Hand-over after the visit to a chain of supermarkets and clinics. Night cleaning staff are hard to find, so they want a self-driving scrubber-dryer for hard floors: one battery machine that wets, scrubs and dries in a single pass, alone, with people about. We plan 400 a year.

What they need:
- Clean 1,500 m² an hour (path times speed).
- Carry 50 L of clean water and take back 45 L. At least 2 hours between refills.
- Scrubbing force between 18 and 35 kg over the whole life of the brushes, without anyone adjusting it.
- Run 5.5 hours in quiet mode on 24 V, drawing 420 W on average.
- Use the battery pack that their other machines have: 24 V, 104 Ah, 315 x 160 x 255 mm, 24 kg. One person swaps it without tools. Left alone, the machine recharges itself in 4 hours.
- Pass a 750 mm opening and turn round in a 1.2 m aisle. No longer than 950 mm, because it parks in a cupboard, and no higher than 1,250 mm, so that people see over it.
- At most 170 kg without water, for their tail lift.
- Climb 10 per cent ramps between departments, with water on board.
- Work close to walls, and give way if its tail touches one.
- Indoors, 5 to 35 °C, wet, with alkaline detergent.
- The dirty-water tank must be washable by hand, without tools.
- Stop at a touch or at the emergency stop without relying on software, and see stairs. It must pass IEC 63327.

Cost: 9,000 euros to make, with tooling spread over five years. Processes and suppliers are open.

**Design reasoning**

**Ninety-five litres in a cupboard**

The water sets the scale. With both tanks full I carry 95 kg on a machine of about 150 kg, so I size the drives and frame for 245 kg.

At 1 m/s, 1,500 m²/h needs a path of 417 mm. One disc that wide is simple, but it takes as much length as width. Two discs of 244 side by side cover 498 mm and take only 244 of length. The layout comes out at about 855 mm, and a single 420 disc would push it past 1,030, over the limit. The price is a 10 mm gap between the discs, which only splayed bristles can reach.

Tanks one behind the other fail in the same way: 45 L at 560 wide and 450 high needs another 180 mm. So the recovery tank nests in a well in the clean tank and forms the machine's head. The battery lies lengthwise over the axle in a tunnel from the rear, with an additive bottle on each side.

At 0.5 L/min, 50 L lasts 100 minutes, short of two hours. Recovered water therefore goes back through an 80 and 50 micron filter and a second pump.

**Driving and climbing**

Two hub motors on one axle steer by their difference in speed, with a twin-wheel castor under the nose. A steered drive wheel in front would need a steering motor besides its drive motor, so it would save none. It would also pull from the lighter end, since the battery sits right over the rear axle.

On a 10 per cent ramp, 245 kg needs 239 N, plus about 48 N of rolling drag. That is 14.4 N m at each 100 mm wheel radius, against 20 rated and 45 peak. Two anti-tip wheels hang 20 mm above the floor, 120 behind the axle. At the ramp's foot they sink 12, so they stay clear.

The frame is laser-cut S235, welded and powder coated: an 8 mm top plate, two 8 mm side plates and a 6 mm floor plate. If the drive wheels carry everything, each takes 1,200 N, 43 mm out from the middle of its side plate. Across the 50 mm cable hole that bends the plate to about 30 MPa. A cast chassis would save welds, but 400 a year won't repay its patterns and machining.

**Keeping force on worn bristles**

A deck on a single arm tilts as the bristles wear: 11 mm on a 130 mm arm is 4.9 degrees, or 21 mm across a disc. Four parallel links of 130 keep it level instead.

An actuator moves a yoke, and the deck hangs from the yoke on four guides with springs. The four springs give about 6.5 N/mm together, and they start 6 mm compressed. The floating deck weighs about 16 kg. With new brushes the actuator's end switch leaves 16 mm of float used: 157 + 22 x 6.5 = 300 N, or 31 kg. With 11 mm worn away it is about 21 kg, after the guard has taken 2. The float is 22 mm in all, so the actuator cannot jack up the robot. Lifting deck and yoke takes up to about 230 N of its 1,500.

Each brush carries some 150 N at a mean radius of 103 mm. At a friction of 0.4 that is 6.2 N m, against 12 rated at 180 rpm. The rubber guard hangs 6 mm above the new bristles' tips, so it drags once they have worn by more than that.

**Drying behind, and touching walls**

The squeegee is wider than the body, 650 against 600, so the tail meets a wall first when the robot turns away. I hang it on an upright pin with 30 degrees of swing each way, and a roller stands at each end. A cable lifts it: about 5 kg with part of the hose, acting some 220 mm behind the tilt pin, asks 84 N at the cable's 129 mm lever. I use the same 1,500 N actuator family as for the deck. It raises the blades by about 50 mm, and at the other end it runs on to slacken the cable, so that the squeegee floats.

The beam is a sand-cast A356 channel. It is curved and takes 18 threads, and a pattern suits this volume. Blades are die-cut NBR under stainless straps.

**A dirty tank that opens**

Both tanks are rotationally moulded HDPE, 7 and 6 mm thick. The tools are cheap, and the tanks come out closed, wells and all. Injection moulding would need halves with a welded seam in the wet wall. Rotational mouldings scatter by about 1 per cent, so whatever bolts to them at more than one point has slots or wide holes. Screws go into closed inserts in blind bosses, and no screw pierces a wet wall.

The turbine pulls 18 kPa. On the 272 x 396 tray in the roof that is 1,900 N, so three 30 mm props stand between floor and roof. A 140 mm mouth under the lid lets an arm reach basket, float and drain. A ball float shuts off the air above the 45 L level.

For access below, the drained head tilts by 65 degrees about the rear towers. A 300 N gas spring at a 64 mm lever gives 19 N m of help. As gas alone may not hold the head above someone's arms, a sleeve on the spring's rod tips on to the end of its tube and locks the head open, at about 62 degrees. To shut the head, you lift it a little and press the sleeve straight. Drain and recycling hoses lie in loops behind the battery door and pay out as the head tilts. At the head's stop I estimate only 20 mm to spare in the drain hose, which is to be tested. The looms have a loop of their own.

**Covers, and what the cost aim decides**

Five years make 2,000 machines, so a 40,000 euro mould adds 20 euros to each. That lets me injection-mould the covers in 3 mm ABS, with pegs, pockets and light slots formed in the tool. The same sum keeps me away from tooling for steel parts. Motors, actuators, pumps, sensors and castor are bought.

**Seeing and stopping**

A 3D lidar stands on the brow, above everything except its beacon. A 2D lidar looks out of a slot in the nose, with cameras and ultrasonic units for what is near. Drop sensors look 205 mm ahead of the castor. Stopping from 1 m/s in that distance takes 2.4 m/s² with no delay at all, which is doubtful on a wet floor. The robot must go slowly wherever it has no map yet. Maps can be wrong too, so drop sensors higher on the nose, where the bumper doesn't block their view, must cover the whole width at the full stopping distance. That is to be measured with full tanks down a wet ramp, delay included.

The stop button and bumper have two contacts each. A button contact and a bumper contact together hold each of two force-guided relays, whose contacts in series feed the main contactor and the drivers' torque enable. Software can only read them back. Nothing bridges the bumper to let the robot back away, for the drivers take their direction from software. After a touch someone pushes it free, holding the key past "on" against a spring: that drops the first relay and releases only the brakes. On a 10 per cent ramp the full robot then pulls with up to 239 N, and letting go of the key brakes it.

**Building and servicing**

The welded frame gets wheels, castor, pumps and turbine first, then the deck on its links. The clean tank drops on, and covers follow. The head is built on the bench and nested last, before battery, brushes and squeegee. To swap the battery you pull off the door, unplug the pack, undo two thumb screws and slide it out on acetal rails. Nothing holds its 24 kg past the rails, so these need an end catch, and a trolley must take the pack on a table that reaches over the squeegee. Both are to be worked out: the catch has to grip a pack that is smooth but for its foot and handles, and the trolley mustn't tip under it.

**Against the note**

The model that follows doesn't have the further drop sensors, the safety edges and the battery catch that I call for yet. They hold up its release, and so does the trolley.

- Area: open. 498 mm x 1 m/s = 1,790 m²/h, but the drop sensors must first allow that speed, or at least the 0.84 m/s that 1,500 takes. The 10 mm gap between the discs is to be tested.
- Water: 50 and 45 L, met by the level switches' settings. Two hours between refills: to be tested.
- Scrubbing force: met by calculation, 21 to 31 kg, provided that the brushes are changed by 11 mm of wear, with 13 of their 24 mm left. The manual must say so.
- Run time: to be tested. Turbine 150, brushes 140, traction 60 and the rest 70 W make 420 W; 5.5 h takes 2,310 of a new pack's 2,496 Wh. But 6.2 N m on each brush at 180 rpm is already about 230 W, and rolling at 1 m/s takes 48 W before losses and the squeegee's drag. So quiet mode must brush at under 108 rpm (140 W over 12.4 N m, before losses), yet drive at 0.84 m/s to keep 1,500 m²/h. Whether that cleans is to be tested. Flat out, at 900 W, it lasts about 2.8 h.
- Battery: the pack fits, and no tools are needed, but the swap by one person is missed until there are a catch and a trolley. 104 Ah at 30 A is 3.5 h; the slower end of the charge is to be tested.
- Opening: met, 650 mm straight and about 702 with the squeegee fully swung.
- Aisle: met, the nose sweeps a circle of about 945.
- Length: 855, or about 915 fully swung, which leaves 35 for the safety edge behind the squeegee; to be checked with that edge. Height: met, 1,100.
- Mass: met, 150 kg.
- Ramp: torque and clearance met. Without water the weight sits close to the axle, so rocking back is to be tested.
- Walls: the squeegee yields by 30 degrees; how softly is to be tested. The discs end 51 mm inside the body's side, so at least that strip stays unscrubbed. That stays open: the buyer must say how wide a strip may be left, and if that is less than the robot leaves, the deck must reach further out or get a side brush.
- Wet, detergent, 5 to 35 °C: to be tested. Strong alkali attacks bare aluminium, so powder coat covers deck plate, brush hubs and swivel block outside their fits, as on the squeegee beam.
- Washing: the dirty tank opens without tools; reaching every corner past the props is to be tested. The clean tank has only its 44 mm filler, so it can be rinsed but not wiped. The drain's 17 mm elbows make emptying slow.
- IEC 63327, stopping and stairs: missed so far, and to be tested once the sensors and edges are there. The bumper feels only the front, 65 to 92 mm up, and no drop sensor looks to the rear. Safety edges on the stop circuit must also cover the squeegee's rear and, within the rollers' width, the sides, at heights to be worked out. Drop sensors must look down behind the drive wheels, at a place among the hoses that is to be worked out, and the robot must back slowly enough to stop within their view.
- 9,000 euros: not costed. Rotational moulding, laser-cut steel and bought units serve it.

design.py (build123d, millimetres) builds the pieces and their assembly, and ends with product, the parts list, where each made piece names the folder of its shop programs. Its other words: bodies: what moves as one, the first standing still; joins: how the copies of a body hold; joints: a tree, each at 0 in the pose drawn; stops: copies that meet at the end of a range; loops: pins that close a linkage; couples: gears, screws, belts and cables; rolls: how it runs on the floor; springs: their two ends; cables: drawn only; order: each copy with the way it comes from, and how far; show: about six seconds of the product at work; along: threaded on before the wire is fixed; yearly: how many are made in a year; spec: the ratings, loads, sizes and flows of such a product; drives: what moves each axis; tools: tool points with their payload. Part 1 of 5:

FILE: design.py
"""Autonomous scrubber-dryer with a twin-disc deck. It drives toward -y, its right side is -x, and y = 0 is the drive axle."""

import math
from collections import namedtuple
from functools import cache

from build123d import *


# The body's plan. A place on it is s, the way round from the nose (+ to the left side), and an inset from its line.
NOSE_Y = -451
PLAN_FRONT = [(325, 16), (215, 56), (495, 89)]  # arcs: radius, heading at the end
PLAN_STRAIGHT = 118
PLAN_CORNER = (163, 169)  # a last arc closes the tail

# Fasteners
CLEARANCE = {3: 3.4, 4: 4.5, 5: 5.5, 6: 6.6, 8: 9, 12: 12.5}
PITCH = {3: 0.5, 4: 0.7, 5: 0.8, 6: 1, 8: 1.25, 10: 1.5, 12: 1.75, 16: 1.5, 20: 1.5, 25: 1.5}  # from M16 on, the fine thread
CAP_HEAD = {3: 5.5, 4: 7, 5: 8.5, 6: 10, 8: 13}  # ISO 4762
BUTTON_HEAD = {3: 5.7, 4: 7.6, 5: 9.5, 6: 10.5, 8: 14}  # ISO 7380
SUNK_HEAD = 2.24  # ISO 10642, times the thread
INSERT = {4: (7, 11), 5: (8, 13), 8: (12, 19)}  # inserts with a closed, domed end: diameter, length
PORT_D, DRAIN_D, PORT_THREAD, PORT_CORD = 20, 25, 14, 2  # the tanks' fittings: threads, their length, the O-rings' cord
BOSS, BOSS_T, BOSS_HUB = {PORT_D: (26, 36), DRAIN_D: (32, 42)}, 4, 12  # spin-welded bosses for them: hub and flange
SHOULDER_D, SHOULDER_M, SHOULDER_HEAD = 8, 6, (13, 5.5)  # shoulder screws
END_PLAY = 0.25
CLINCH_HOLE = 6.4  # for an M5 self-clinching nut
COARSE = {3: 3.6, 4: 4.8}  # ISO 273, where a moulding's shrinkage sets the holes' distance
LARGE_WASHER, WASHER_BORE = {4: (12, 1), 8: (24, 2)}, {4: 4.3, 8: 8.4}  # ISO 7093
EDGE_BREAK = 0.3  # brushed onto cut pieces that are too long for the tumbler

# Clean-water tank
TANK_WALL, MELT_R = 7, 1.5  # the melt rounds sharp inner corners
BOSS_THICKER = 0.2  # than the wall, over an insert
TANK_LINE = [(2, 347), (26, 790)]
TANK_FOOT = (24, 325)
TANK_REAR = 80
RIM_CREASE = [(58, 797, 16), (80, 694, 50), (581, 690, 14), (652, 764, 14)]  # s, z, radius
RIM = [(90, 821, 40), (121, 719, 45), (564, 718, 16), (632, 791, 10)]
RIM_DEPTH = 22
NOTCH_CREASE = [(146, 535, 38), (165, 353, 22), (225, 344, 20), (235, 270, 20)]
NOTCH = [(139, 524, 32), (157, 341, 30), (225, 331, 20), (233, 272, 20)]
NOTCH_DEPTH, NOTCH_BACK = 11, -335
WELL = [(124, 600), (111, 610), (77, 705), (75, 900)]  # takes the recovery tank
WELL_SEAT, WELL_FALL = -280, 4.5  # the head rests ahead of this y; behind it the floor falls away, so that the head latches however the tanks have shrunk
BAY_HALF, BAY_FRONT = 178, 46  # takes the towers and the additive bottles
TUNNEL_HALF, TUNNEL_FRONT = 92, -155  # takes the battery
HOSE_D, HOSE_Y, HOSE_INSET = 25, -14, 6
HOSE_KNEE, HOSE_BEND, HOSE_LEAN, HOSE_TIP = 640, 50, 40, 55
HOSE_TURN = 25  # its tip leans out of the groove
HOSE_FOOT = 274  # where its elbow turns into the base
GROOVE_D = 37
CLIP_W, CLIP_T, CLIP_REACH, CLIP_MOUTH = 14, 2, 28, 21
CLIP_Z, CLIP_LEAN = (391, 562), 18  # the third clip sits on the knee

# Head, which is the recovery tank
HEAD_WALL = 6
CHEEK_LINE = [(38, 720), (51, 931)]
HEAD_TOP = (76, 949)
BAND_LINE = [(45, 720), (54, 892)]
BAND_WALL = 3
FACET = [(391, 738), (340, 931)]  # the cheek's front crease: s, z
FACET_ANGLE = 31
HEAD_UNDER = [(-480, 878), (-300, 878, 25), (-262, 721, 25), (-47, 721, 20), (20, 794, 15), (300, 794)]  # y, z
SUMP = [(130, 600), (119, 609), (85, 705), (83, 920)]
SUMP_REAR = 45
TRAY, POCKET_R = (-136, 136, -292, 104, 937), 6  # x0, x1, y0, y1, floor
BASIN = (-86, 86, -140, 70, 918)  # round the mouth and under the switches: what is spilt gathers here
WEEP_AT, WEEP_D = (0, -126), 3  # and runs off into the tank
SUMP_RIB, SUMP_RIB_X = (32, -280, 0, 622), 55  # width, from, to, top: they brace the floor
HANDLE_D, HANDLE_ROOT_D, HANDLE_HALF = 34, 58, 206
HANDLE_AT, HANDLE_RISE = (80, 834), 17  # y, z where the arms start; degrees
HANDLE_ARM, HANDLE_BEND = 110, 90

# Base covers
COVER_WALL = 3
INSIDE_R, LINING_R, RIB_R = COVER_WALL / 2, 1.2, 0.8  # in the mouldings' corners; behind the front cover; at ribs, pegs and the screen's rebate
BASE_LINE = [(0, 100), (0, 316)]
SEAM = (12, 333)
COVER_LAND = 2.5
FRONT_LINE = [(0, 330), (14, 520)]
FRONT_CREASE = [(116, 501, 10), (134, 322, 42), (225, 309, 20), (233, 250, 20)]
FRONT_RIM = [(135, 520, 29), (153, 337, 33), (225, 327, 20), (235, 248, 20)]
FRONT_DEPTH = 12
COVER_JOINT = -45
SKIRT_Z, SKIRT_STEP = (57, 86), -92  # low at the wheel, high over the brushes
LIP = [(-10, 70), (-10, 92), (0, 110)]
LIP_S = 287
SLOT_CREASE = [(44, 214, 14), (60, 294, 32), (351, 292, 38), (351, 148, 40)]
SLOT_RIM = [(50, 206, 18), (68, 285, 26), (339, 282, 28), (339, 157, 30)]
SLOT_DEEP = [(78, 201, 22), (104, 280, 22), (345, 277, 24), (345, 162, 26)]
SLOT_BACK = (20, 68)  # the back wall is the plan, inset and set back
WINDOW_Z, WINDOW, WINDOW_FRAME = 330, (94, 56, 3), (114, 78, 8)
FRAME_Y, FUNNEL_DEPTH = NOSE_Y - 3, 53
PAD_Z, PAD = 133, (70, 20, 3)
ARCH_CREASE = [(581, 10, 10), (581, 294, 232), (1010, 292, 10), (1010, 10, 10)]
ARCH_RIM = [(616, 20, 10), (616, 266, 212), (1000, 264, 10), (1000, 20, 10)]
ARCH_RISE = 5
ARCH_EDGE = [(62, 57, 10), (122, 218, 25), (300, 218)]  # y, z
ARCH_END = 70
HOSE_NOTCH = (8, 253, 22)  # rear edge, floor, depth
DOOR_TOP = [(24.5, 764), (47, 791)]
DOOR_VENT, DOOR_EXHAUST = (195, 742), (22, 721)  # half width, sill: the turbine's cooling air and its exhaust pipe leave here
DOOR_GRIP = (104, 566, 629)

# Brow and lid
BROW_R, BROW_Y, BROW_HALF = 195, -443, 156
BROW_TOP, BROW_FALL, BROW_KNEE = 962, 13, -347
BROW_FACET = [(47, -433, 905), (62, -392, 891), (148, -354, 922)]
CHIN_HALF, CHIN_Z, CHIN_Y, CHIN_LEAN = 44, 868, -420, 20
BROW_REAR, BROW_REAR_HALF = -312, 122
BROW_TRAVEL, HINGE_TRAVEL = 2.5, 1  # the screws of the cap and of the lid's hinges stand in slots, for the tank's shrinkage
EYE_WINDOW, EYE_LENGTHS = 12, (66, 56, 66)
TURRET_Y, TURRET_Z, SEAT_D = -358, 965, 104
LID = [(92, 949), (93, 955), (106, 962)]
LID_FRONT, LID_REAR, LID_DRAFT = -310, 106, 3.5  # the mould shuts off on both ends
LID_GRIP = (262, 956)  # finger recess: s, top
PANEL = [(686, 914, 5), (380, 915, 14), (403, 817, 12), (550, 816, 14), (615, 889, 6), (668, 889, 6)]
PANEL_T = 2
LIGHT_S, LIGHT_Z, LIGHT_PITCH, LIGHT = 166, 819, 14.5, (12, 72)
LENS, LIGHT_BOARD, LIGHT_PLUG, BUMPER_LEAD = (38, 94, 5), (28, 88), (0, 28), (60, 81)
BUMPER = [(-14, 65), (-19, 67), (-21, 73), (-21, 84), (-19, 90), (-14, 92)]

# What the covers carry
SIDE_SCREW_S, SIDE_SCREW_Z = (545, 584), (176, (137, 214))  # front cover, arch cover
TAIL_SCREW_S, TAIL_SCREW_Z = 940, 304
FRONT_SCREW, SLOT_SCREW = (64, -423, 484), (98, -339, 202)
SONAR_S, SONAR_Z, SONAR_PITCH, SONAR_D = 162, 225, 21, 18
SCANNER_Z, SCANNER_PAD = 181, (66, 44, 4)
BAND_SCREW_AT, BAND_POCKET = [(313, 862), (345, 762)], (10.5, 21)  # s, z; a pocket reaches so far ahead of its screw, and is so high
BAND_HOLE = 5.5  # wide under its washer, for the tank's shrinkage
FLAP_S, FLAP_Z = -466, 750
FLAP_HALF, FLAP_WIDE, FLAP_BLOCK, FLAP_NOTCH = 59, 90, (68, 18, 12), 12.5
FLAP_PIN, FLAP_AXIS, FLAP_OPEN = (4, 24), (4, 6), 168  # axis: up the cheek and over it
FLAP_FITS = (-0.1, 0.1)  # the knuckles' holes against the spring pins: the first grips its pin, and holds the flap where it is put
FILLER_D, FILLER_SLOPE, FILLER_PAD = 44, 15, 60  # on a square pad in the tank's rim
SCOOP = (735, 20, 38)  # the cheek's edge is bevelled over it: height, slope, reach
PANEL_PEGS, PEG = [(-170, 895), (25, 902), (-120, 835)], (4, 6.5)  # y, z; diameter, length
PEG_SOCKET, PEG_GRIP = (7, 8, 1), 0.2  # blind pocket's diameter and depth, how far the socket lies under the skin; its bore is so much under the peg
DOOR_PEGS, DOOR_PEG_D = [(243, 430), (240, 704)], 12  # x, z
SCREEN_Y, SCREEN, SCREEN_BODY = -3, (250, 160, 4), (226, 138, 20)
SWITCH_X, SWITCH_Y, SWITCH_HOLE = 42, -105, 22.3  # 22 mm panel devices
LID_POST, LID_POST_R = (11, 2.6), 23  # three crosses of ribs take a blow on the stop button down to the tank
LID_HINGE, LID_OPEN = (62, 110, 955), 90  # x, y, z
MOUTH_Y, MOUTH_D = -16, 140  # an arm reaches the basket, the float and the drain
CAP_T, CAP_RIM, CAP_DEPTH, CAP_GAP, SEAL_LIP = 3, 5, 14, 4, 0.4  # the lip is so much over the mouth
AIR_PIPE, TURBINE_Y, RISER_AT = (40, 3), 108, (118, 98)  # diameter, wall
FULL_Z, SEAT_Z = 885, 910  # the level of 45 litres, and the float's seat over it
FLOAT_D, FLOAT_SEAT, FLOAT_X, FLOAT_DROP, CROSSOVER_H = 50, 36, -56, 60, 19
BEND_R, SPOUT_REACH, BASKET = 24, 90, (90, 78, 2)  # the basket's diameter, depth and slots
CONDUIT_AT, CONDUIT, UPSTAND = (-100, 83), (25, 2), 6
PROPS, PROP_D = [(-110, -70), (110, -70), (0, -190)], 30  # between floor and roof, against the suction
DRAIN_AT, RECYCLE_AT = (90, 623), (135, 623)  # x, z; the drain lies far from the right tower, so that its hose runs along the head's hinge
JUNCTION_AT, JUNCTION, JUNCTION_TAB = (-106, 83), (48, 30, 14), (-16, -23)
OUTLET_AT, FILL_LEVEL_AT = (238, 346), (-232, 670)  # x, z, behind the door; the level of 50 litres
LOW_LEVEL_AT, HIGH_LEVEL_AT = (-135, -112), (111, -110)  # the second is midway along the water, where slopes don't change the level

# Frame
TOP_T, SIDE_T, PLATE_T, BRACKET_T, THIN_T = 8, 8, 6, 5, 3
PLATE_BEND = 8  # inside radius
TOP_Z, TOP_INSET = TANK_FOOT[1], 17
UNDER_Z = TOP_Z - TOP_T
TANK_BOLT_AT, TANK_SLOT = [(242, 45), (150, -300)], (15, 10)  # the slots point to the bolts' middle, toward which the tank shrinks
SIDE_X = 214
FLOOR_Z, FLOOR_Y = 136, (-36, 136)
POST_Y, FOOT_Z = SLOT_SCREW[1] + COVER_WALL, 98
RIB_X = 45
PANEL_Y, PANEL_HALF, PANEL_FOOT = -372, 82, 30  # the electronics plate: its back, half width and foot
TOWER_X, TOWER_FRONT, BRIDGE_Z = 162, SUMP_REAR + 7, 782
TAIL_HALF, TAIL_LOW = 50, 205
CLEVIS_GAP, CLEVIS_W, CLEVIS_DEPTH, YOKE_EAR, PIN_D = 21, 24, 24, 14, 6
SUCTION_AT, SUCTION_D = (191, 108), 42
GROMMET_D, FLOOR_GROMMET = 26, (192, 10)
LOOM_HOLE, HOSE_HOLES = (-190, 142, 38), [(-238, 98, 34), (187, 154, 20)]  # x, y, diameter
SIDE_HOLES = [(102, 250, 50), (-50, 290, 22)]  # y, z, diameter
POST_HOLE, PANEL_HOLE = (90, 294, 32), (62, 350, 20)  # x, z, diameter
LOOM_SLOT = (99, -372, 26, 60)  # x, y, width, length

# Wheels
WHEEL_D, WHEEL_X = 200, (240, 282)
WHEEL_FLANGE, WHEEL_SPIGOT, WHEEL_PCD = (72, 12), (24, 2.5), 52
CASTOR_Y, CASTOR_TRAIL, CASTOR_D, CASTOR_W = -368, 20, 70, 44
CASTOR_PLATE, CASTOR_HOLES = (77, 58, 3), (30, 20)
TAIL_WHEEL, TAIL_WHEEL_Y, TAIL_WHEEL_GAP = (75, 32, 38), 120, 20  # diameter, tread, hub: they catch it when it rocks back, and clear the foot of a 9 degree ramp
TAIL_AXLE = (12, 40, 10, 16)  # ISO 7379 shoulder screw: diameter, length, thread, its length
DROP_TILT, SIDE_DROP_AT = 58, (257, -125)  # the front drop sensors look 205 ahead of the castor; two more look down ahead of the drive wheels

# Brush deck, drawn raised
BRUSH_X, BRUSH_D, DECK_LIFT = 127, 244, 48
LINK_L, LINK_T, LINK_W, LINK_Y, LINK_Z = 130, 6, 26, -57, (170, 245)
DECK_Z, DECK_T, DECK_R, DECK_WAIST = 104, 6, 132, 85
SKIRT_DROP = 50
SKIRT_WALL = (1.5, 1)  # at the root and at the lip: it folds on the floor as the bristles wear
MOTOR_FLANGE, MOTOR_SPIGOT, MOTOR_PCD, MOTOR_D = (124, 12), 50, 104, 102
SHAFT_D, KEY, KEYWAY = 20, (6, 20), 12.8  # DIN 6885 key
HUB_D, HUB_BOSS, HUB_TIP, HUB_Z = 80, 40, 32, (74, 86, 98)  # the boss tapers, so that a brush pulled at its rim swings off
LUG_PCD, LUG_D, LUG_HOLE, MAGNET = 60, 8, 10, (12, 4)
NOZZLE_TURN = 50  # toward the middle, where the hoses have room for their loops
NOZZLE_R, TROUGH, FEED_HOLES = 72, (58, 80, 8), (76, 12, 12)  # the water falls into a trough in the disc, and is flung outward to its holes: radius, diameter, number
GUIDE_AT, GUIDE_L, FLOAT, WORKING_FLOAT = (55, 55), 40, 22, 10
SPRING = (18, 1.4, 4.5, 40)  # outside, wire, active coils, free length
# At its own end switch the deck's actuator has used 16 of the float with new bristles (31 kg on the floor), and 5 with bristles worn by 11 (21 kg, and 2 on the skirt).
DECK_STROKE, SQUEEGEE_STROKE, RAM_DEAD, RAM_TUBE, RAM_ROD = 55, 40, 100, 33, 20  # shut, an actuator is its stroke and the dead length long
DECK_RAM_Y, DECK_RAM_AHEAD, SQUEEGEE_RAM_Y, SQUEEGEE_RAM_OUT = -104, 6, -70, 14
RAM_CLAMP_X, YOKE_HALF = 38, (76, 58)  # the yoke narrows toward its ends

# Squeegee, sized as it lies on the floor and drawn raised
SQUEEGEE_TILT, SQUEEGEE_MORE, SWING = 4, 6, 30
SWING_Y, LIFT_AT = 20, (52, 80)
BLOCK_SIZE, BLOCK_FRONT, BLOCK_Z, STOP_R = (50, 65, 62.5), 18, 66, 38
SWING_PIN_D, SWING_PIN_L, LIFT_PIN_D = 16, (65, 22), 10
BEAM_REAR, BEAM_FRONT = (341, 546), (289, 715)  # y at the middle, radius
BEAM_HALF, BEAM_Z, BEAM_WALL, BEAM_ROOF, CHANNEL_HALF = 308, (26, 58), 8, 12, 276
BLADE_T, BLADE_H, BLADE_HALF = (3, 4), 56, (308, 323)  # front, rear
BLADE_NOTCH, BLADE_NOTCH_X, BLADE_CORNER = (5, 8), range(-280, 281, 80), 9  # the notches let the slurry in; the rear blade's top corners are clipped
STRAP_T, STRAP_HALF, STRAP_Z, STRAP_SCREW_X = 1.5, 306, (27, 53), (-256, -140, 0, 140, 256)
ARM_T, KNOB_X, SPIGOT_D = 4, 62, 32
PULLEY_AT, PULLEY_D, PULLEY_RIM, PULLEY_GROOVE = (166, 278), 30, 40, 12
EYE_Y = PULLEY_AT[0] + PULLEY_D / 2
ROLLER_AT, ROLLER_D, ROLLER_H = (278, 249), 94, 22
TRAIL_X, TRAIL_FOOT, TRAIL_RISER, TRAIL_Y, TRAIL_Z, TRAIL_W = 212, 260, 298, 348, 100, 38
TRAIL_WHEEL, TRAIL_TRAIL = 36, 12

# Head hinge, battery and turret
HEAD_HINGE, HEAD_OPEN = (150, 776), 65  # y, z
STRUT_TOP, STRUT_FOOT = (96, 728), (135, 566)
HEAD_STOP_R, HEAD_STOP_ANGLE = 28, 205  # a screw in each tower runs in a slot of its lug
LATCH_AT, LATCH_D, LATCH_PIN = (100, 760), 16, 8  # an index plunger in each lug
LUG_FOOT, LUG_SCREW_X, LUG_SCREW_Y = (54, 122), 191, (64, 88, 112)
LUG_TRAVEL = 3  # the lugs' screws stand in slots, and the lugs are set to the towers' width, for the tank's shrinkage
GASKET = (64, 38, 17)  # foam; the head squeezes it to 12
BATTERY, BATTERY_Y, BATTERY_FOOT = (160, 315, 255), -147, (54, 4, 24)  # it lies lengthwise, over the axle; its foot's half width, and its reach under and behind the case
RAIL, RAIL_GUIDE, RAIL_PLAY, RAIL_MITRE = (32, 320, 10), (8, 10), 0.5, 45  # the mitre leads the battery in
BOTTLE, BOTTLE_AT, FILTER_AT = (68, 100, 156), (125, 102), (-100, 150)
LIDAR_D, LIDAR_H, BEACON_PLATE, BEACON_RIM = 88, 59, (103, 11), 4
BOARD, BOARD_CORNER, BOARD_MIDDLE, BOARD_Z, BOARD_POST = (150, 110), (70, 50), 42, 420, 10
PLUGS = {  # on the controller board
    "head": (-68, 34), "CAN": (-68, 17.5), "recycling pump": (-68, 5), "detergent": (-68, -5), "coil": (-68, -19), "stop": (-68, -35.5),
    "deck actuator": (68, 34), "squeegee actuator": (68, 17), "feed pump": (68, 2), "valve": (68, -8), "defoamer": (68, -18), "bumper": (68, -33),
    "right sonar": (-56, 48), "right side sensor": (-43, 48), "level": (-31, 48), "fill": (-21, 48), "left side sensor": (43, 48), "left sonar": (56, 48),
    "supply": (-56, -48), "right drop sensor": (-42, -48), "computer": (-29, -48), "left drop sensor": (56, -48)}

# Bought units
RIM_D, AXLE_D, STATOR_D = 164, 30, 144  # hub motor
ELBOW_RISE, ELBOW_R, ELBOW_TURN = 18, 28, 45
DRAIN_BEND, DRAIN_BORE, DRAIN_BARB, DRAIN_FLANGE, UNION_NUT = 14, 17, (20, 25), 4, 10  # swept elbows
MOTOR_L, TURBINE_SIZE = 180, (116, 130)
EXHAUST = (34, 34, 92)  # the turbine's pipe: diameter, drop, reach
BRUSH_BRISTLES, BRUSH_DISC = 166, 14  # inside diameter, thickness
RAM_GEARBOX, RAM_MOTOR = (14, 44), (38, 38, 102)  # from, to; diameter, offset, end
STRUT_L, STRUT_STROKE, STRUT_TUBE, STRUT_EYE, STRUT_X = 245, 80, (15, 122), (16, 10, 20), -185.25  # tube: diameter, length; eye: diameter, width, neck
STRUT_ROD, STRUT_SLEEVE = 6, (18, 15.6, 79)  # sleeve: diameter, bore, length
LATCH_THREAD, LATCH_HEX, LATCH_KNOB, LATCH_TRAVEL = 26, (19, 8), (31, 29), 8
AIR_RING = (46, 2.5)  # O-ring: bore, cord
DOOR_PULL = 400
BARB_D, WASHER_T, BUSH_T = 8, 1.6, 1
OUTLET_REACH, OUTLET_BARB = 24, 36
DRIVER_BOX, COMPUTER_BOX, CAMERA_BOX = (92, 140, 30), (150, 100, 32), (90, 25, 25)
CAMERA_BACK = 7.5  # of the brow's cameras
BEACON = [(50.5, 0), (50.5, 4), (47.5, 6), (45.5, 8), (42, 19), (42, 36)]
BEACON_DOME, BEACON_SLOTS = (76, 29), 26
STOP_COLLAR, STOP_HEAD, STOP_TRAVEL = (26, 7), (32, 15), 4
KEY_BOW, KEY_TURN, KEY_FREE = (24, 6, 22), 90, 135  # held past on, against a spring, it releases the brakes
TRAIL_HEAD_Z, SONAR_FACE, HOSE_CAP = 60, (48, 26), (34, 18)
BEAD = 0.4  # on dry plugs that snap into a plate
STATIC_WAY = [(-223, -74, 208), (-223, -94, 208), (-276, -106, 115), (-276, -96, 0.1)]


# ---------------------------------------------------------------- the plan, and bodies that follow it

UP, DOWN = (Align.CENTER, Align.CENTER, Align.MIN), (Align.CENTER, Align.CENTER, Align.MAX)
CUT = Mode.SUBTRACT
SIDES = (-1, 1)


def sin(degrees):
    return math.sin(math.radians(degrees))


def cos(degrees):
    return math.cos(math.radians(degrees))


def outward(heading):
    return Vector(sin(heading), -cos(heading))


@cache
def plan_runs():
    """The left half of the plan as runs: s, point and heading at the start, length, radius (0: straight)."""
    runs, s, at, heading = [], 0, Vector(0, NOSE_Y), 0
    for radius, end in [*PLAN_FRONT, (0, PLAN_FRONT[-1][1]), PLAN_CORNER, (None, 180)]:
        radius = at.X / sin(heading) if radius is None else radius
        length = radius * math.radians(end - heading) if radius else PLAN_STRAIGHT
        runs.append((s, at, heading, length, radius))
        at = at + ((outward(end) - outward(heading)) * radius if radius else outward(heading + 90) * length)
        s, heading = s + length, end
    return runs


TAIL_S = plan_runs()[-1][0] + plan_runs()[-1][3]


def plan(s):
    """Point and heading of the plan at s."""
    s = (s + TAIL_S) % (2 * TAIL_S) - TAIL_S
    start, at, heading, _, radius = [run for run in plan_runs() if run[0] <= abs(s)][-1]
    way = abs(s) - start
    end = heading + (math.degrees(way / radius) if radius else 0)
    at = at + ((outward(end) - outward(heading)) * radius if radius else outward(heading + 90) * way)
    return (at, end) if s >= 0 else (Vector(-at.X, at.Y), -end)


def on_plan(s, inset, z):
    at, heading = plan(s)
    return at - outward(heading) * inset + Vector(0, 0, z)


def inset_at(line, z):
    """The inset at height z of a wall that leans along a line of two (inset, z)."""
    (a, low), (b, high) = line
    return a + (b - a) * (z - low) / (high - low)


def on_wall(line, s, z, out=0):
    """A place on a leaning wall: its z points out of the wall and its y up the wall."""
    (a, low), (b, high) = line
    heading = plan(s)[1]
    normal = outward(heading) * (high - low) + Vector(0, 0, b - a)
    return Plane(on_plan(s, inset_at(line, z), z), outward(heading + 90), normal).offset(out).location


def plan_wire(inset, z=0):
    marks = [run[0] for run in plan_runs()[1:]]
    marks = [-s for s in marks[::-1]] + marks + [2 * TAIL_S - marks[-1]]
    edges = []
    for a, b in zip(marks, marks[1:]):
        ends = [on_plan(s, inset, z) for s in (a, (a + b) / 2, b)]
        edges.append(Edge.make_line(ends[0], ends[2]) if plan(a + 1)[1] == plan(b - 1)[1] else Edge.make_three_point_arc(*ends))
    return Wire(edges)


def hull(profile, wall=0):
    """A solid through the plan at each (inset, z) of a rising profile; with wall, the room inside it (negative: the room that it needs)."""
    points = [Vector(profile[0][0] + 1, profile[0][1]), *(Vector(*p) for p in profile), Vector(profile[-1][0] + 1, profile[-1][1])]
    normals = [(b - a).cross(Vector(0, 0, 1)).normalized() for a, b in zip(points, points[1:])]
    moved = [p + (m + n) * (wall / (1 + m.dot(n))) for p, m, n in zip(points[1:], normals, normals[1:])]
    return Solid.make_loft([plan_wire(p.X, p.Y) for p in moved], ruled=True)


def leaning(line, low, high, more=0):
    """The profile of a leaning wall between two heights."""
    return [(inset_at(line, z) + more, z) for z in (low, high)]


def both_sides(corners):
    """A closed outline from its left half."""
    return [*corners, *((-c[0], *c[1:]) for c in corners[::-1])]


def drape(corners, line, more=0, round_body=False, counts=None):
    """A ring on a wall from corners (s, z, radius): rows of points, an arc and a straight for each corner."""
    points = [Vector(s, z) for s, z, _ in corners]
    lap = Vector(2 * TAIL_S if round_body else 0, 0)
    arcs = []
    for before, at, after, (_, _, radius) in zip([points[-1] - lap, *points], points, [*points[1:], points[0] + lap], corners):
        a, b = (before - at).normalized(), (after - at).normalized()
        half = a.get_angle(b) / 2
        centre = at + (a + b).normalized() * (radius / sin(half))
        first, last = (at + way * (radius * cos(half) / sin(half)) - centre for way in (a, b))
        turn = math.copysign(180 - 2 * half, first.cross(last).Z)
        arcs.append([centre + first.rotate(Axis.Z, turn * k / 6) for k in range(7)])
    rows = []
    for k, (arc, start) in enumerate(zip(arcs, [*(arc[0] for arc in arcs[1:]), arcs[0][0] + lap])):
        steps = counts[2 * k + 1] - 1 if counts else 3 + round(abs(start.X - arc[-1].X) / 20)
        rows += [arc, [arc[-1] + (start - arc[-1]) * (j / steps) for j in range(steps + 1)]]
    return [[on_plan(p.X, inset_at(line, p.Y) + more, p.Y) for p in row] for row in rows]


def blend(a, b, part):
    """The ring that lies that part of the way from ring a to ring b."""
    return [[p + (q - p) * part for p, q in zip(*rows)] for rows in zip(a, b)]


def each(ring, move):
    return [[move(p) for p in row] for row in ring]


def bevel(crease, rim, line, depth, round_body=False):
    """The two rings of a bevel that runs from a crease on a wall to a rim so deep under it; the first stands a little outside the wall."""
    outer = drape(crease, line, 0, round_body)
    inner = drape(rim, line, depth, round_body, [len(row) for row in outer])
    return [blend(outer, inner, -0.12), inner]


def shifted(rings, wall):
    """Rings whose bands lie one wall to the side of those of the given ones."""
    moved = []
    for i, ring in enumerate(rings):
        loop = [p for row in ring for p in row[:-1]]
        near = [[p for row in other for p in row[:-1]] for other in rings[max(i - 1, 0):i + 2]]
        points = []
        for j, p in enumerate(loop):
            back, on = p - loop[j - 1], loop[(j + 1) % len(loop)] - p
            along = back / back.length ** 2 + on / on.length ** 2
            normals = [along.cross(b[j] - a[j]).normalized() for a, b in zip(near, near[1:])]
            points.append(p + (normals[0] + normals[-1]) * (wall / (1 + normals[0].dot(normals[-1]))))
        points, rows = points + points[:1], []
        for row in ring:
            rows.append(points[:len(row)])
            points = points[len(row) - 1:]
        moved.append(rows)
    return moved


def stack(rings):
    """A solid ruled from ring to ring; the first and the last are flat."""
    edges = [[Edge.make_spline(row, parameters=list(range(len(row)))) for row in ring] for ring in rings]
    bands = [Face.make_surface_from_curves(a, b) for low, high in zip(edges, edges[1:]) for a, b in zip(low, high)]
    return Solid(Shell([*bands, Face(Wire(edges[0])), Face(Wire(edges[-1]))])).fix()


def block(x0, x1, y0, y1, z0, z1):
    return Solid.make_box(x1 - x0, y1 - y0, z1 - z0, Plane((x0, y0, z0)))


def beyond(plane):
    """All that lies on the side of a plane that its z points to."""
    return Solid.make_box(3000, 3000, 1500, plane.shift_origin(plane.from_local_coords((-1500, -1500))))


def rounded(corners):
    """A flat face from corners (u, v) or (u, v, radius)."""
    with BuildSketch() as face:
        Polygon(*(c[:2] for c in corners), align=None)
        for corner in corners:
            if len(corner) > 2 and corner[2]:
                fillet(face.vertices().sort_by_distance((*corner[:2], 0))[0], corner[2])
    return face.face() if face.face().normal_at().Z > 0 else -face.face()


def prism(corners, plane, start, end):
    """A solid from corners on a plane, between two heights over it."""
    return Solid.extrude(plane.offset(start) * rounded(corners), plane.z_dir * (end - start))


def cushion(x0, x1, y0, y1, z0, z1, radius, grow=0):
    """A block with all edges rounded."""
    solid = block(x0 - grow, x1 + grow, y0 - grow, y1 + grow, z0 - grow, z1 + grow)
    return solid.fillet(radius + grow, solid.edges())


def peg(place, diameter, start, end, draft=0):
    """A cylinder along a place's z; with draft it narrows from start to end."""
    plane = Plane(place).offset(start) if end > start else -Plane(place).offset(start)
    length = abs(end - start)
    if draft:
        return Solid.make_cone(diameter / 2, diameter / 2 - length * math.tan(math.radians(draft)), length, plane)
    return Solid.make_cylinder(diameter / 2, length, plane)


def oblong(place, width, travel, start, end, draft=0):
    """A peg that is drawn out along its place's x."""
    with BuildPart() as solid:
        with BuildSketch(Plane.XY.offset(start) if end > start else -Plane.XY.offset(start)):
            SlotCenterToCenter(travel, width)
        extrude(amount=abs(end - start), taper=draft)
    return place * solid.part


def taper(place, size, start, end, grow):
    """A loft from a rectangle (width, height, radius) at start to one grown all round at end, along a place's z."""
    wires = [(Plane(place).offset(z) * rounded([(u * (size[0] / 2 + g), v * (size[1] / 2 + g), size[2] + g) for u, v in ((1, 1), (-1, 1), (-1, -1), (1, -1))])).outer_wire()
             for z, g in ((start, 0), (end, grow))]
    return Solid.make_loft(wires, ruled=True)


def quarter(place, diameter, radius):
    """A bend that leaves the place along z and ends along -x."""
    return place * Solid.revolve(Face(Wire.make_circle(diameter / 2)), 90, Axis((-radius, 0, 0), (0, -1, 0)))


def facing(at, way, across=None):
    """A place whose z points that way."""
    return Plane(at, across or ((1, 0, 0) if abs(Vector(way).normalized().X) < 0.9 else (0, 1, 0)), way).location


def about_x(side, x, y, z):
    """A place at that x on that side, whose z points out to the side."""
    return facing((side * x, y, z), (side, 0, 0))


def toward_nose(x, y, z):
    return facing((x, y, z), (0, -1, 0))


def toward_tail(x, y, z):
    return facing((x, y, z), (0, 1, 0))


def toward_floor(x, y, z):
    return facing((x, y, z), (0, 0, -1))


FLIP = Rot(180, 0, 0)


def grid(x, y):
    return [(u * x, v * y) for v in SIDES for u in SIDES]


def circle_of(radius, count, start=0):
    return [(radius * cos(start + 360 * k / count), radius * sin(start + 360 * k / count)) for k in range(count)]


def bent(line, thickness, radius):
    """The corners of a bent sheet's section: one face follows the line, and the metal lies to its left."""
    points = [Vector(*p) for p in line]
    ways = [(b - a).normalized() for a, b in zip(points, points[1:])]
    near, far = [], []
    for p, a, b in zip(points, [ways[0], *ways], [*ways, ways[-1]]):
        turn = a.cross(b).Z
        q = p + Vector(0, 0, 1).cross(a + b) * (thickness / (1 + a.dot(b)))
        near.append((p.X, p.Y, 0 if abs(turn) < 1e-6 else radius + thickness * (turn > 0)))
        far.append((q.X, q.Y, 0 if abs(turn) < 1e-6 else radius + thickness * (turn < 0)))
    return near + far[::-1]


def brushed(blank, thickness, where=lambda edge: True):
    """A piece of sheet with the edges of its outline broken on both faces."""
    with BuildPart() as piece:
        add(blank)
        across = lambda edge: abs(edge.length - thickness) < 0.01 and edge.geom_type == GeomType.LINE
        outline = {edge for face in piece.faces() if not any(map(across, face.edges())) for edge in face.outer_wire().edges()}
        chamfer(creases(piece.part, -1).filter_by(lambda edge: edge in outline and where(edge)), EDGE_BREAK)
    return piece.part


def turned(profile):
    """A solid of revolution about z from corners (radius, z) or (radius, z, fillet)."""
    return Solid.revolve(Plane.XZ * rounded(profile), 360, Axis.Z)


# A set of screws: where each head bears (z points away from the work), the thread, the length, and how much it clamps.
Screws = namedtuple("Screws", "places d length grip")
# A hole that is drilled in a jig, from its place along -z.
Drilled = namedtuple("Drilled", "place d depth tap sink", defaults=(False, 0))


def clear(screws):
    """Clearance holes through what the screws clamp."""
    return [peg(p, CLEARANCE[screws.d], 0.5, -screws.grip - 0.5) for p in screws.places]


def tapped(screws, depth):
    """Threads, at the major diameter."""
    return [peg(p, screws.d, 0.5 - screws.grip, -screws.grip - depth) for p in screws.places]


def behind(screws):
    return [p * Pos(0, 0, -screws.grip) for p in screws.places]


def on_washers(screws):
    """The same screws, each with a large washer under its head."""
    thickness = LARGE_WASHER[screws.d][1]
    return screws._replace(places=[p * Pos(0, 0, thickness) for p in screws.places], grip=screws.grip + thickness)


def insert_seats(*screw_sets):
    """Place, diameter and length of the inserts that these screws go into."""
    return [(p, *INSERT[screws.d]) for screws in screw_sets for p in behind(screws)]


def domed(r, length):
    """The end of a pin or an insert, round so that the melt covers it evenly."""
    return [(0, -length), (r, -length, r - 0.5)]


def pins(seats, more=0):
    """What stands in a rotational mould at each seat."""
    return [place * turned([*domed(d / 2 + more, length + more), (d / 2 + more, 3), (0, 3)]) for place, d, length in seats]


def blind_bosses(seats, wall):
    """The melt closes over each pin, and bridges those that stand close together."""
    bridges = [(Location((place.position + other.position) / 2, place.orientation), d - 2, length - 1)
               for (place, d, length), (other, *_) in zip(seats, seats[1:]) if (other.position - place.position).length < d + 2 * (wall + MELT_R)]
    return pins(bridges) + pins(seats, wall + BOSS_THICKER)


def without(body, cutters):
    for cutter in cutters:
        body -= cutter
    return body


def boss_holes(places, d=PORT_D):
    return [Drilled(place, BOSS[d][0], 10) for place in places]


def sunk_holes(screws):
    return [Drilled(p, CLEARANCE[screws.d], screws.grip + 2, sink=SUNK_HEAD * screws.d) for p in screws.places]


def drilled(holes):
    cutters = []
    for hole in holes:
        rim = max(hole.sink, hole.d) / 2
        sink = [(hole.d / 2, hole.d / 2 - rim), (rim, 0)] if hole.sink else []
        cutters.append(hole.place * turned([(0, -hole.depth), (hole.d / 2, -hole.depth), *sink, (rim, 3), (0, 3)]))
    return cutters


def creases(solid, sense):
    """The edges where a solid's faces turn by more than 40 degrees: the hollow ones (1) or the proud ones (-1)."""
    sides = {}
    for face in solid.faces():
        for edge in face.edges():
            sides.setdefault(edge, []).append((face.normal_at(edge @ 0.5), edge % 0.5))
    pairs = {edge: both for edge, both in sides.items() if len(both) == 2}
    return ShapeList(edge for edge, ((a, along), (b, _)) in pairs.items() if a.get_angle(b) > 40 and sense * b.cross(a).dot(along) > 0)


def inside_corners(room, body):
    """The edges of a core that form a moulding's inside corners."""
    return creases(room, -1).filter_by(lambda edge: any(body.is_inside(edge @ t) for t in (0.1, 0.5, 0.9)))


def moulded(tool, holes=()):
    """A moulding: its outer body less the core's room, and less what is drilled afterwards."""
    with BuildPart() as piece:
        add(tool[0])
        add(tool[1], mode=CUT)
        if holes:
            add(drilled(holes), mode=CUT)
    return piece.part


# ---------------------------------------------------------------- tanks

HOSE_S = -(plan_runs()[3][0] + HOSE_Y - plan_runs()[3][1].Y)
HOSE_PLACE = on_wall(TANK_LINE, HOSE_S, HOSE_KNEE, -HOSE_INSET)  # x runs forward, y up the side
HOSE_END = Rot(0, HOSE_TURN, 0) * Pos(HOSE_BEND * (cos(HOSE_LEAN) - 1), HOSE_BEND * sin(HOSE_LEAN)) * Rot(0, 0, HOSE_LEAN) * Rot(-90, 0, 0)
HOSE_ELBOW = HOSE_PLACE * Pos(0, HOSE_FOOT - HOSE_KNEE, -DRAIN_FLANGE - DRAIN_BEND) * Rot(0, 0, -90)  # on the floor of the cover's pocket
CLIPS = [*(HOSE_PLACE * Pos(0, z - HOSE_KNEE) for z in CLIP_Z), HOSE_PLACE * Pos(-HOSE_BEND, 0) * Rot(0, 0, CLIP_LEAN) * Pos(HOSE_BEND, 0)]
CLIP_SCREWS = Screws([p * Pos(-CLIP_REACH, 0, HOSE_INSET + CLIP_T) for p in CLIPS], 4, 8, CLIP_T)
FLAP = on_wall(CHEEK_LINE, FLAP_S, FLAP_Z)
LEDGE_FOOT, LEDGE_TOP = (on_plan(FLAP_S, inset_at(TANK_LINE, z) + more, z) for z, more in ((RIM_CREASE[2][1] + 1, 0), (RIM[2][1], RIM_DEPTH)))
LEDGE = Plane((LEDGE_FOOT + LEDGE_TOP) / 2, Plane(FLAP).x_dir, Plane(FLAP).x_dir.cross(LEDGE_TOP - LEDGE_FOOT)).location  # the rim's bevel under the flap
FILLER = facing(LEDGE_FOOT, (0, 0, 1), Plane(FLAP).x_dir) * Rot(FILLER_SLOPE, 0, 0) * Pos(0, FILLER_PAD / 2)  # y runs inward
SCOOP_PLACE = facing(on_plan(FLAP_S, inset_at(CHEEK_LINE, SCOOP[0]), SCOOP[0]), (0, 0, 1), Plane(FLAP).x_dir) * Rot(-SCOOP[1], 0, 0)
BLOCK_SCREWS = Screws([FLAP * Pos(x, 3, 7) for x in (-7, 7)], 4, 14, 7)
BAND_SEATS = [on_wall(BAND_LINE, side * s, z, -1) for side in SIDES for s, z in BAND_SCREW_AT]
BAND_SCREWS = on_washers(Screws(BAND_SEATS, 4, 10, BAND_WALL - 1))
BROW_SCREWS = Screws([Pos(x, BROW_REAR - 14, HEAD_TOP[1] + COVER_WALL) for x in (-78, 78)], 4, 10, COVER_WALL)
LID_HINGES = [Pos(side * LID_HINGE[0], *LID_HINGE[1:]) for side in SIDES]
HINGE_SCREWS = Screws([p * Pos(x, 13, -3) for p in LID_HINGES for x in (-16, 16)], 4, 10, 3)
DOOR_SOCKETS = [toward_tail(side * x, TANK_REAR, z) for side in SIDES for x, z in DOOR_PEGS]
DOOR_STUDS = Screws(DOOR_SOCKETS, 5, 8, 0)
HEAD_FLOOR = HEAD_UNDER[-1][1]
DRAIN, RECYCLE = (toward_tail(x, SUMP_REAR, z) for x, z in (DRAIN_AT, RECYCLE_AT))
OUTLET, FILL_PORT = (toward_tail(x, TANK_REAR, z) for x, z in (OUTLET_AT, FILL_LEVEL_AT))
TANK_PORTS, HEAD_PORTS = [OUTLET, toward_floor(*LOW_LEVEL_AT, TANK_FOOT[1]), FILL_PORT], [RECYCLE, Pos(*HIGH_LEVEL_AT, TRAY[-1])]
MOUTH = Pos(0, MOUTH_Y, BASIN[-1])
JUNCTION_PLACE = Pos(*JUNCTION_AT, TRAY[-1])
JUNCTION_SCREWS = Screws([JUNCTION_PLACE * Pos(*JUNCTION_TAB, 3)], 4, 10, 3)
HEAD_SCREWS = (BAND_SCREWS, BLOCK_SCREWS, BROW_SCREWS, HINGE_SCREWS, JUNCTION_SCREWS)


def hose_way(drop, tip):
    """The drain hose's way up the side and round its knee."""
    with BuildLine() as way:
        rise = Line((0, -drop), (0, 0))
        knee = JernArc(rise @ 1, rise % 1, HOSE_BEND, HOSE_LEAN)
        Line(knee @ 1, knee @ 1 + (knee % 1) * tip)
    return Rot(0, HOSE_TURN, 0) * way.line


def hose_groove(wall, drop=350):
    with BuildPart() as groove:
        with BuildSketch(Plane((0, -drop, 0), (0.3, 0, 1), (0, 1, 0))):
            Circle(GROOVE_D / 2 + wall)
        sweep(path=hose_way(drop, HOSE_TIP + 14 + wall))
        fillet(groove.faces().filter_by(GeomType.PLANE).sort_by(Axis.Y)[-1].edges(), GROOVE_D / 2 + wall - 8)
    return groove.part


def all_round(corners):
    return [(-s, z, r) for s, z, r in corners[::-1]] + corners


def at_y(ring, y, spread=1, about=350):
    """A ring carried along y to a flat end."""
    return each(ring, lambda p: Vector(p.X * spread, y, about + (p.Z - about) * spread))


def at_z(ring, z, spread, about=-120):
    return each(ring, lambda p: Vector(p.X * spread, about + (p.Y - about) * spread, z))


def counts(ring):
    return [len(row) for row in ring]


def well(wall):
    """The room for the recovery tank, down to its seat and the falling floor."""
    seat, top = WELL[0][1] - wall, WELL[-1][1]
    over_floor = prism([(NOSE_Y, top), (NOSE_Y, seat), (WELL_SEAT, seat), (TANK_REAR, seat - WELL_FALL), (300, seat - WELL_FALL), (300, top)], Plane.YZ, -400, 400)
    return hull([*leaning(WELL[:2], WELL[0][1] - 2 * WELL_FALL, WELL[1][1]), *WELL[2:]], -wall) & over_floor


@cache
def tank_body(wall=0):
    """The clean-water tank as a solid; with wall, the room inside it."""
    rim = bevel(all_round(RIM_CREASE), all_round(RIM), TANK_LINE, RIM_DEPTH, True)
    rim = shifted([*rim, drape(all_round(RIM), TANK_LINE, 70, True, counts(rim[0]))], -wall)
    notch = bevel(both_sides(NOTCH_CREASE), both_sides(NOTCH), TANK_LINE, NOTCH_DEPTH)
    cove = [shifted([at_y(notch[1], NOTCH_BACK - ahead), at_y(notch[1], 0)], -inward)[0] for ahead, inward in ((8, 0), (3, 3), (0, 8), (0, 12))]
    notch = shifted([*notch, *cove], wall)
    with BuildPart() as body:
        add(hull([TANK_FOOT, *leaning(TANK_LINE, TANK_LINE[0][1], 860)], wall))
        add(stack([at_z(rim[0], 280, 1.3), *rim, at_z(rim[-1], 690, 0.9)]), mode=Mode.INTERSECT)
        add(block(-400, 400, TANK_REAR - wall, 400, 200, 900), mode=CUT)
        add(well(wall), mode=CUT)
        for half, front in ((BAY_HALF, BAY_FRONT), (TUNNEL_HALF, TUNNEL_FRONT)):
            add(cushion(-half, half, front, 300, 200, 900, 12, wall), mode=CUT)
        add(FILLER * cushion(-FILLER_PAD / 2, FILLER_PAD / 2, -FILLER_PAD, FILLER_PAD, 0, 80, 4, wall), mode=CUT)
        add(stack([at_y(notch[0], -520), *notch[:4], at_y(notch[4], NOTCH_BACK + wall)]), mode=CUT)
        add(HOSE_PLACE * hose_groove(wall), mode=CUT)
        if wall:
            fillet(body.faces().filter_by(Plane.XZ).group_by(Axis.Y)[-1].edges(), MELT_R)
    return body.solids().sort_by(SortBy.VOLUME)[-1]


def tank_tool():
    """The inserts are screwed to the mould's wall, and the melt closes over them."""
    seats = insert_seats(TANK_BOLTS, CLIP_SCREWS, DOOR_STUDS)
    return tank_body() - pins(seats), without(tank_body(TANK_WALL), blind_bosses(seats, TANK_WALL))


def tank_holes():
    return [*boss_holes(TANK_PORTS), Drilled(FILLER, FILLER_D, 10)]


def make_clean_tank():
    return moulded(tank_tool(), tank_holes())


def facet_plane(side):
    """The slanted front face of a cheek."""
    low, high = (on_plan(side * s, inset_at(CHEEK_LINE, z), z) for s, z in FACET)
    level = outward(plan(side * (FACET[0][0] + FACET[1][0]) / 2)[1] - side * FACET_ANGLE)
    along = (high - low).normalized()
    return Plane(low, along, level - along * level.dot(along))


HANDLE_PLACE = Pos(0, *HANDLE_AT) * Rot(HANDLE_RISE, 0, 0)


def handle_arm(side, wall):
    return HANDLE_PLACE * Solid.make_cone(HANDLE_ROOT_D / 2 - wall, HANDLE_D / 2 - wall, HANDLE_ARM, Plane((side * HANDLE_HALF, 0, 0), (0, 0, 1), (0, 1, 0)))


def handle_bow(wall):
    """The handle's two bends and its bar."""
    ring = lambda at, way: Face(Wire.make_circle(HANDLE_D / 2 - wall, Plane(at, (0, 0, 1), way)))
    inner = HANDLE_HALF - HANDLE_BEND
    bends = [Solid.revolve(ring((side * HANDLE_HALF, HANDLE_ARM, 0), (0, 1, 0)), 90, Axis((side * inner, HANDLE_ARM, 0), (0, 0, side))) for side in SIDES]
    return [HANDLE_PLACE * part for part in (*bends, Solid.extrude(ring((-inner, HANDLE_ARM + HANDLE_BEND, 0), (1, 0, 0)), (2 * inner, 0, 0)))]


def lying_on(solid, *others):
    """The edges of a solid that lie on the skins of all the others."""
    skins = [other.shell() for other in others]
    return [e for e in solid.edges() if all(skin.distance_to(e @ t) < 0.01 for t in (0.3, 0.7) for skin in skins)]


def head_under(wall=0):
    """All that lies under the cheeks and the band, seen from the side."""
    with BuildSketch() as view:
        add(rounded([*HEAD_UNDER, (HEAD_UNDER[-1][0], 500), (HEAD_UNDER[0][0], 500)]))
        if wall:
            offset(amount=wall, kind=Kind.INTERSECTION)
    return Solid.extrude(Plane.YZ.offset(-400) * view.face(), (800, 0, 0))


def scoop(wall=0):
    """Room for a hose or a spout over the filler."""
    return SCOOP_PLACE * cushion(-FILLER_PAD / 2, FILLER_PAD / 2, -FILLER_PAD, SCOOP[2], -30, 0, 4, wall)

@cache
def head_body(wall=0):
    """The head with its sump and handle as a solid; with wall, the room inside it."""
    skin = hull([*leaning(CHEEK_LINE, 560, CHEEK_LINE[1][1]), HEAD_TOP], wall)
    seat = hull([*leaning(BAND_LINE, 520, BAND_LINE[1][1] - 5, BAND_WALL + 1.5), BAND_LINE[1], (BAND_LINE[1][0], 1000)], wall)
    sump, under = hull(SUMP, wall), head_under(wall)
    with BuildPart() as front:
        add(block(-175, 175, -500, -290, 540, 980))
        add([beyond(facet_plane(side).offset(-wall)) & block(-400, 400, -500, 0, 540, 980) for side in SIDES])
        add(seat, mode=CUT)
    with BuildPart() as collar:
        add(under)
        add(sump, mode=CUT)
        fillet(lying_on(collar.part, under, sump), 4 + wall)
    with BuildPart() as body:
        add(skin)
        for side in SIDES:
            add(arm := handle_arm(side, wall))
            fillet(lying_on(body.part, skin, arm), 7 + wall)
        add(front.part, mode=CUT)
        add(collar.part, mode=CUT)
        add(cushion(-400, 400, SUMP_REAR, 400, 400, HEAD_UNDER[-1][1], 8, wall), mode=CUT)
        for pocket in (TRAY, BASIN):
            add(cushion(*pocket, 1100, POCKET_R, wall), mode=CUT)
        width, start, end, top = SUMP_RIB
        add([Pos(side * SUMP_RIB_X, 0) * cushion(-width / 2, width / 2, start, end, 540, top, 14, wall) for side in SIDES], mode=CUT)
        add(handle_bow(wall))
        if wall:
            fillet(lying_on(body.part, skin, under), MELT_R)
        add(scoop(wall), mode=CUT)
    return body.part


def panel_pegs(side):
    """Where a cheek panel's pegs enter the head."""
    skin = hull(leaning(CHEEK_LINE, 780, 940)).shell()
    return [about_x(side, max(abs(p.X) for p, _ in skin.find_intersection_points(Axis((0, y, z), (1, 0, 0)))), y, z) for y, z in PANEL_PEGS]


def head_tool():
    """The inserts, and loose pins for the cheek panels' pockets, are screwed to the mould's wall."""
    seats = insert_seats(*HEAD_SCREWS, LUG_SCREWS) + [(place, *PEG_SOCKET[:2]) for side in SIDES for place in panel_pegs(side)]
    return head_body() - pins(seats), without(head_body(HEAD_WALL), blind_bosses(seats, HEAD_WALL))


def head_holes():
    through = [(CONDUIT_AT, CONDUIT[0], HEAD_FLOOR), *((at, PROP_D, SUMP[0][1]) for at in PROPS)]
    return [Drilled(MOUTH, MOUTH_D, 10), Drilled(Pos(*WEEP_AT, BASIN[-1]), WEEP_D, 10), *boss_holes(HEAD_PORTS), *boss_holes([DRAIN], DRAIN_D),
            *(Drilled(place, d, 10) for at, d, floor in through for place in (Pos(*at, TRAY[-1]), toward_floor(*at, floor))),
            *(Drilled(toward_floor(*at, HEAD_FLOOR), AIR_PIPE[0], 10) for at in (RISER_AT, (0, TURBINE_Y)))]


def make_recovery_tank():
    return moulded(head_tool(), head_holes())


# ---------------------------------------------------------------- moulded covers: each is an outer body less the room that the core forms

BACK_WALL = Pos(0, SLOT_BACK[1])
SCANNER_Y = NOSE_Y + SLOT_BACK[0] + SLOT_BACK[1] - 1
SCANNER_LEAD = Drilled(toward_nose(0, SCANNER_Y, SCANNER_Z), 12, 6)
SONARS = [BACK_WALL * on_wall([(SLOT_BACK[0], 0), (SLOT_BACK[0], 1)], side * SONAR_S, SONAR_Z) for side in SIDES]
FRONT_SCREWS = Screws([toward_nose(side * FRONT_SCREW[0], *FRONT_SCREW[1:]) for side in SIDES], 5, 12, COVER_WALL)
SLOT_SCREWS = Screws([toward_nose(side * SLOT_SCREW[0], *SLOT_SCREW[1:]) for side in SIDES], 5, 10, COVER_WALL)
SCANNER_SCREWS = Screws([toward_tail(x, SCANNER_Y + COVER_WALL, SCANNER_Z + z) for x, z in grid(21, 11)], 3, 8, COVER_WALL)
SKIRT_SCREWS = Screws([on_wall(BASE_LINE, side * SIDE_SCREW_S[0], SIDE_SCREW_Z[0]) for side in SIDES], 5, 8, COVER_WALL)


def arch_screws(side):
    spots = [(SIDE_SCREW_S[1], z) for z in SIDE_SCREW_Z[1]] + [(TAIL_SCREW_S, TAIL_SCREW_Z)]
    return Screws([on_wall(BASE_LINE, side * s, z) for s, z in spots], 5, 8, COVER_WALL)


def slot_room(wall):
    """The lidar slot round the nose."""
    mouth = bevel(both_sides(SLOT_CREASE), both_sides(SLOT_RIM), BASE_LINE, 8)
    rings = shifted([*mouth, drape(both_sides(SLOT_DEEP), BASE_LINE, 105, False, counts(mouth[0]))], wall)
    with BuildPart() as room:
        add(stack([each(rings[0], lambda p: Vector(p.X * 1.6, -560, p.Z)), *rings, each(rings[-1], lambda p: Vector(p.X * 0.9, -120, p.Z))]))
        add(BACK_WALL * hull([(SLOT_BACK[0] + wall, 100), (SLOT_BACK[0] + wall, 340)]), mode=CUT)
        add(taper(toward_nose(0, SCANNER_Y, SCANNER_Z), [v - wall for v in SCANNER_PAD[:2]] + [SCANNER_PAD[2]], -wall, -wall - 8, 5), mode=CUT)
    return room.part


def front_shape(wall):
    """The front cover's flowing shape, so far under its skin."""
    tongue = shifted(bevel(both_sides(FRONT_CREASE), both_sides(FRONT_RIM), FRONT_LINE, FRONT_DEPTH), -wall)
    crease, end = BASE_LINE[1], on_plan(LIP_S, LIP[0][0], 0)
    lip_reach = prism(both_sides([(end.X - wall + way * sin(3), end.Y + way) for way in (-200, 60)]), Plane.XY, 0, 200)
    with BuildPart() as top:
        add(hull([(-40, 0), (-40, crease[1] - 20), (crease[0] - SEAM[0] / 2, (3 * crease[1] - SEAM[1]) / 2), SEAM], wall))
        add(stack([at_y(tongue[0], -520), *tongue, at_y(tongue[1], 50, 1.03, 250)]))
    with BuildPart() as shape:
        add(hull([(0, 20), FRONT_LINE[0], (inset_at(FRONT_LINE, 600), 600)], wall))
        add(hull([(LIP[0][0], 20), *LIP[1:], (-LIP[0][0], 2 * LIP[2][1] - LIP[1][1])], wall) & lip_reach)
        add(top.part, mode=Mode.INTERSECT)
        add(slot_room(wall), mode=CUT)
        add(block(-400, 400, COVER_JOINT - 1 + 3 * wall, 400, -10, 700), mode=CUT)
    return shape.part


@cache
def front_cover_tool():
    low, high = SKIRT_Z
    window, pad, recessed = toward_nose(0, FRAME_Y, WINDOW_Z), toward_nose(0, NOSE_Y - 0.6, PAD_Z), FRONT_SCREWS.places + SLOT_SCREWS.places
    off_lip_and_seam = lambda edge: edge.center().Z > LIP[-1][1] and (edge.center().Z < BASE_LINE[1][1] or abs(edge.center().X) < WINDOW_FRAME[0])
    with BuildPart() as body:
        add(front_shape(0))
        add([taper(window, WINDOW_FRAME, 0, -14, 5), taper(pad, PAD, 0, -4, 3)])
        fillet(creases(body.part, 1).filter_by(off_lip_and_seam), INSIDE_R)
        add(prism([(-600, 0), (-600, LIP[0][1] + 2), (0, LIP[0][1] - 6), (0, 0)], Plane.YZ, -250, 250), mode=CUT)
        for side in SIDES:
            add(prism([(-600, 0), (-600, high + 5), (SKIRT_STEP - 4, high - 4, 8), (SKIRT_STEP + 8, low, 6), (0, low), (0, 0)], Plane.YZ, side * 242, side * 400), mode=CUT)
        add([*(peg(p, 12.5, 24, 0, 2) for p in recessed), peg(toward_tail(BUMPER_LEAD[0], NOSE_Y, BUMPER_LEAD[1]), 5, -14, 6)], mode=CUT)
    with BuildPart() as room:
        add(front_shape(COVER_WALL))
        add(hull([(SEAM[0] + COVER_LAND, 300), *leaning(FRONT_LINE, FRONT_LINE[0][1], 600, SEAM[0] + COVER_LAND)]))
        add([taper(window, [v - 5 for v in WINDOW_FRAME], -COVER_WALL, -16, 4), taper(pad, [v - 3 for v in PAD[:2]] + [PAD[2]], -COVER_WALL, -8, 3)])
        add([peg(p, 17, 15, -COVER_WALL, 2) for p in recessed], mode=CUT)
        fillet(inside_corners(room.part, body.part).filter_by(off_lip_and_seam), LINING_R)
        add([taper(window, WINDOW, 0, -8, 0.3), *clear(FRONT_SCREWS), *clear(SLOT_SCREWS), *(peg(p, CLEARANCE[3], 1, -COVER_WALL - 0.5) for p in SCANNER_SCREWS.places)])
    return body.part, room.part


def front_cover_holes():
    return sunk_holes(SKIRT_SCREWS) + [Drilled(p * Pos(k * SONAR_PITCH / 2, 0), SONAR_D, 7) for p in SONARS for k in SIDES] + [SCANNER_LEAD]


def make_front_cover():
    return moulded(front_cover_tool(), front_cover_holes())


def arch_shape(wall):
    """The left arch cover's shape, so far under its skin."""
    bulge = shifted(bevel(ARCH_CREASE, ARCH_RIM, BASE_LINE, -ARCH_RISE), wall)
    bulge[1] = blend(*bulge, 1.2)
    at_x = lambda ring, x, spread: each(ring, lambda p: Vector(x, p.Y + spread * (p.Y + 50), p.Z))
    with BuildPart() as swell:
        add(stack([at_x(bulge[0], -10, -0.3), *bulge, at_x(bulge[1], 400, 0.3)]))
        add(hull([(-ARCH_RISE + wall, 0), (-ARCH_RISE + wall, 320)]), mode=Mode.INTERSECT)
    with BuildPart() as shape:
        add(hull([(0, 5), BASE_LINE[1], SEAM], wall))
        add(swell.part)
    return shape.part


@cache
def arch_cover_tool(side):
    """The right one has a pocket for the drain hose."""
    rear, floor, depth = HOSE_NOTCH
    skin = on_plan(HOSE_S, 0, 0)
    pocket = lambda wall: (taper(about_x(1, -skin.X + 2, rear - 100, floor + 100), (200 + 2 * wall, 200 + 2 * wall, 24 + wall), 0, -depth - 4 - wall, -3)
                           & beyond(Plane(HOSE_ELBOW).offset(-wall)).mirror(Plane.YZ))
    with BuildPart() as body:
        add(arch_shape(0))
        add(prism([(COVER_JOINT + 1, SKIRT_Z[0]), *ARCH_EDGE, (ARCH_EDGE[-1][0], 400), (COVER_JOINT + 1, 400)], Plane.YZ, ARCH_END, 400), mode=Mode.INTERSECT)
        if side < 0:
            add(pocket(0), mode=CUT)
    with BuildPart() as room:
        add(arch_shape(COVER_WALL))
        add(hull([(SEAM[0] + COVER_LAND, 300), (SEAM[0] + COVER_LAND, 400)]))
        if side < 0:
            add(pocket(COVER_WALL) & prism([(260, 200), (300, 200), (300, 317), (260, 314.5)], Plane.XZ, -100, 100), mode=CUT)
            add(peg(HOSE_ELBOW, DRAIN_D + 1.5, 1, -COVER_WALL - 2).mirror(Plane.YZ))
    return [shape.part if side > 0 else shape.part.mirror(Plane.YZ) for shape in (body, room)]


def make_arch_cover_left():
    return moulded(arch_cover_tool(1), sunk_holes(arch_screws(1)))


def make_arch_cover_right():
    return moulded(arch_cover_tool(-1), sunk_holes(arch_screws(-1)))
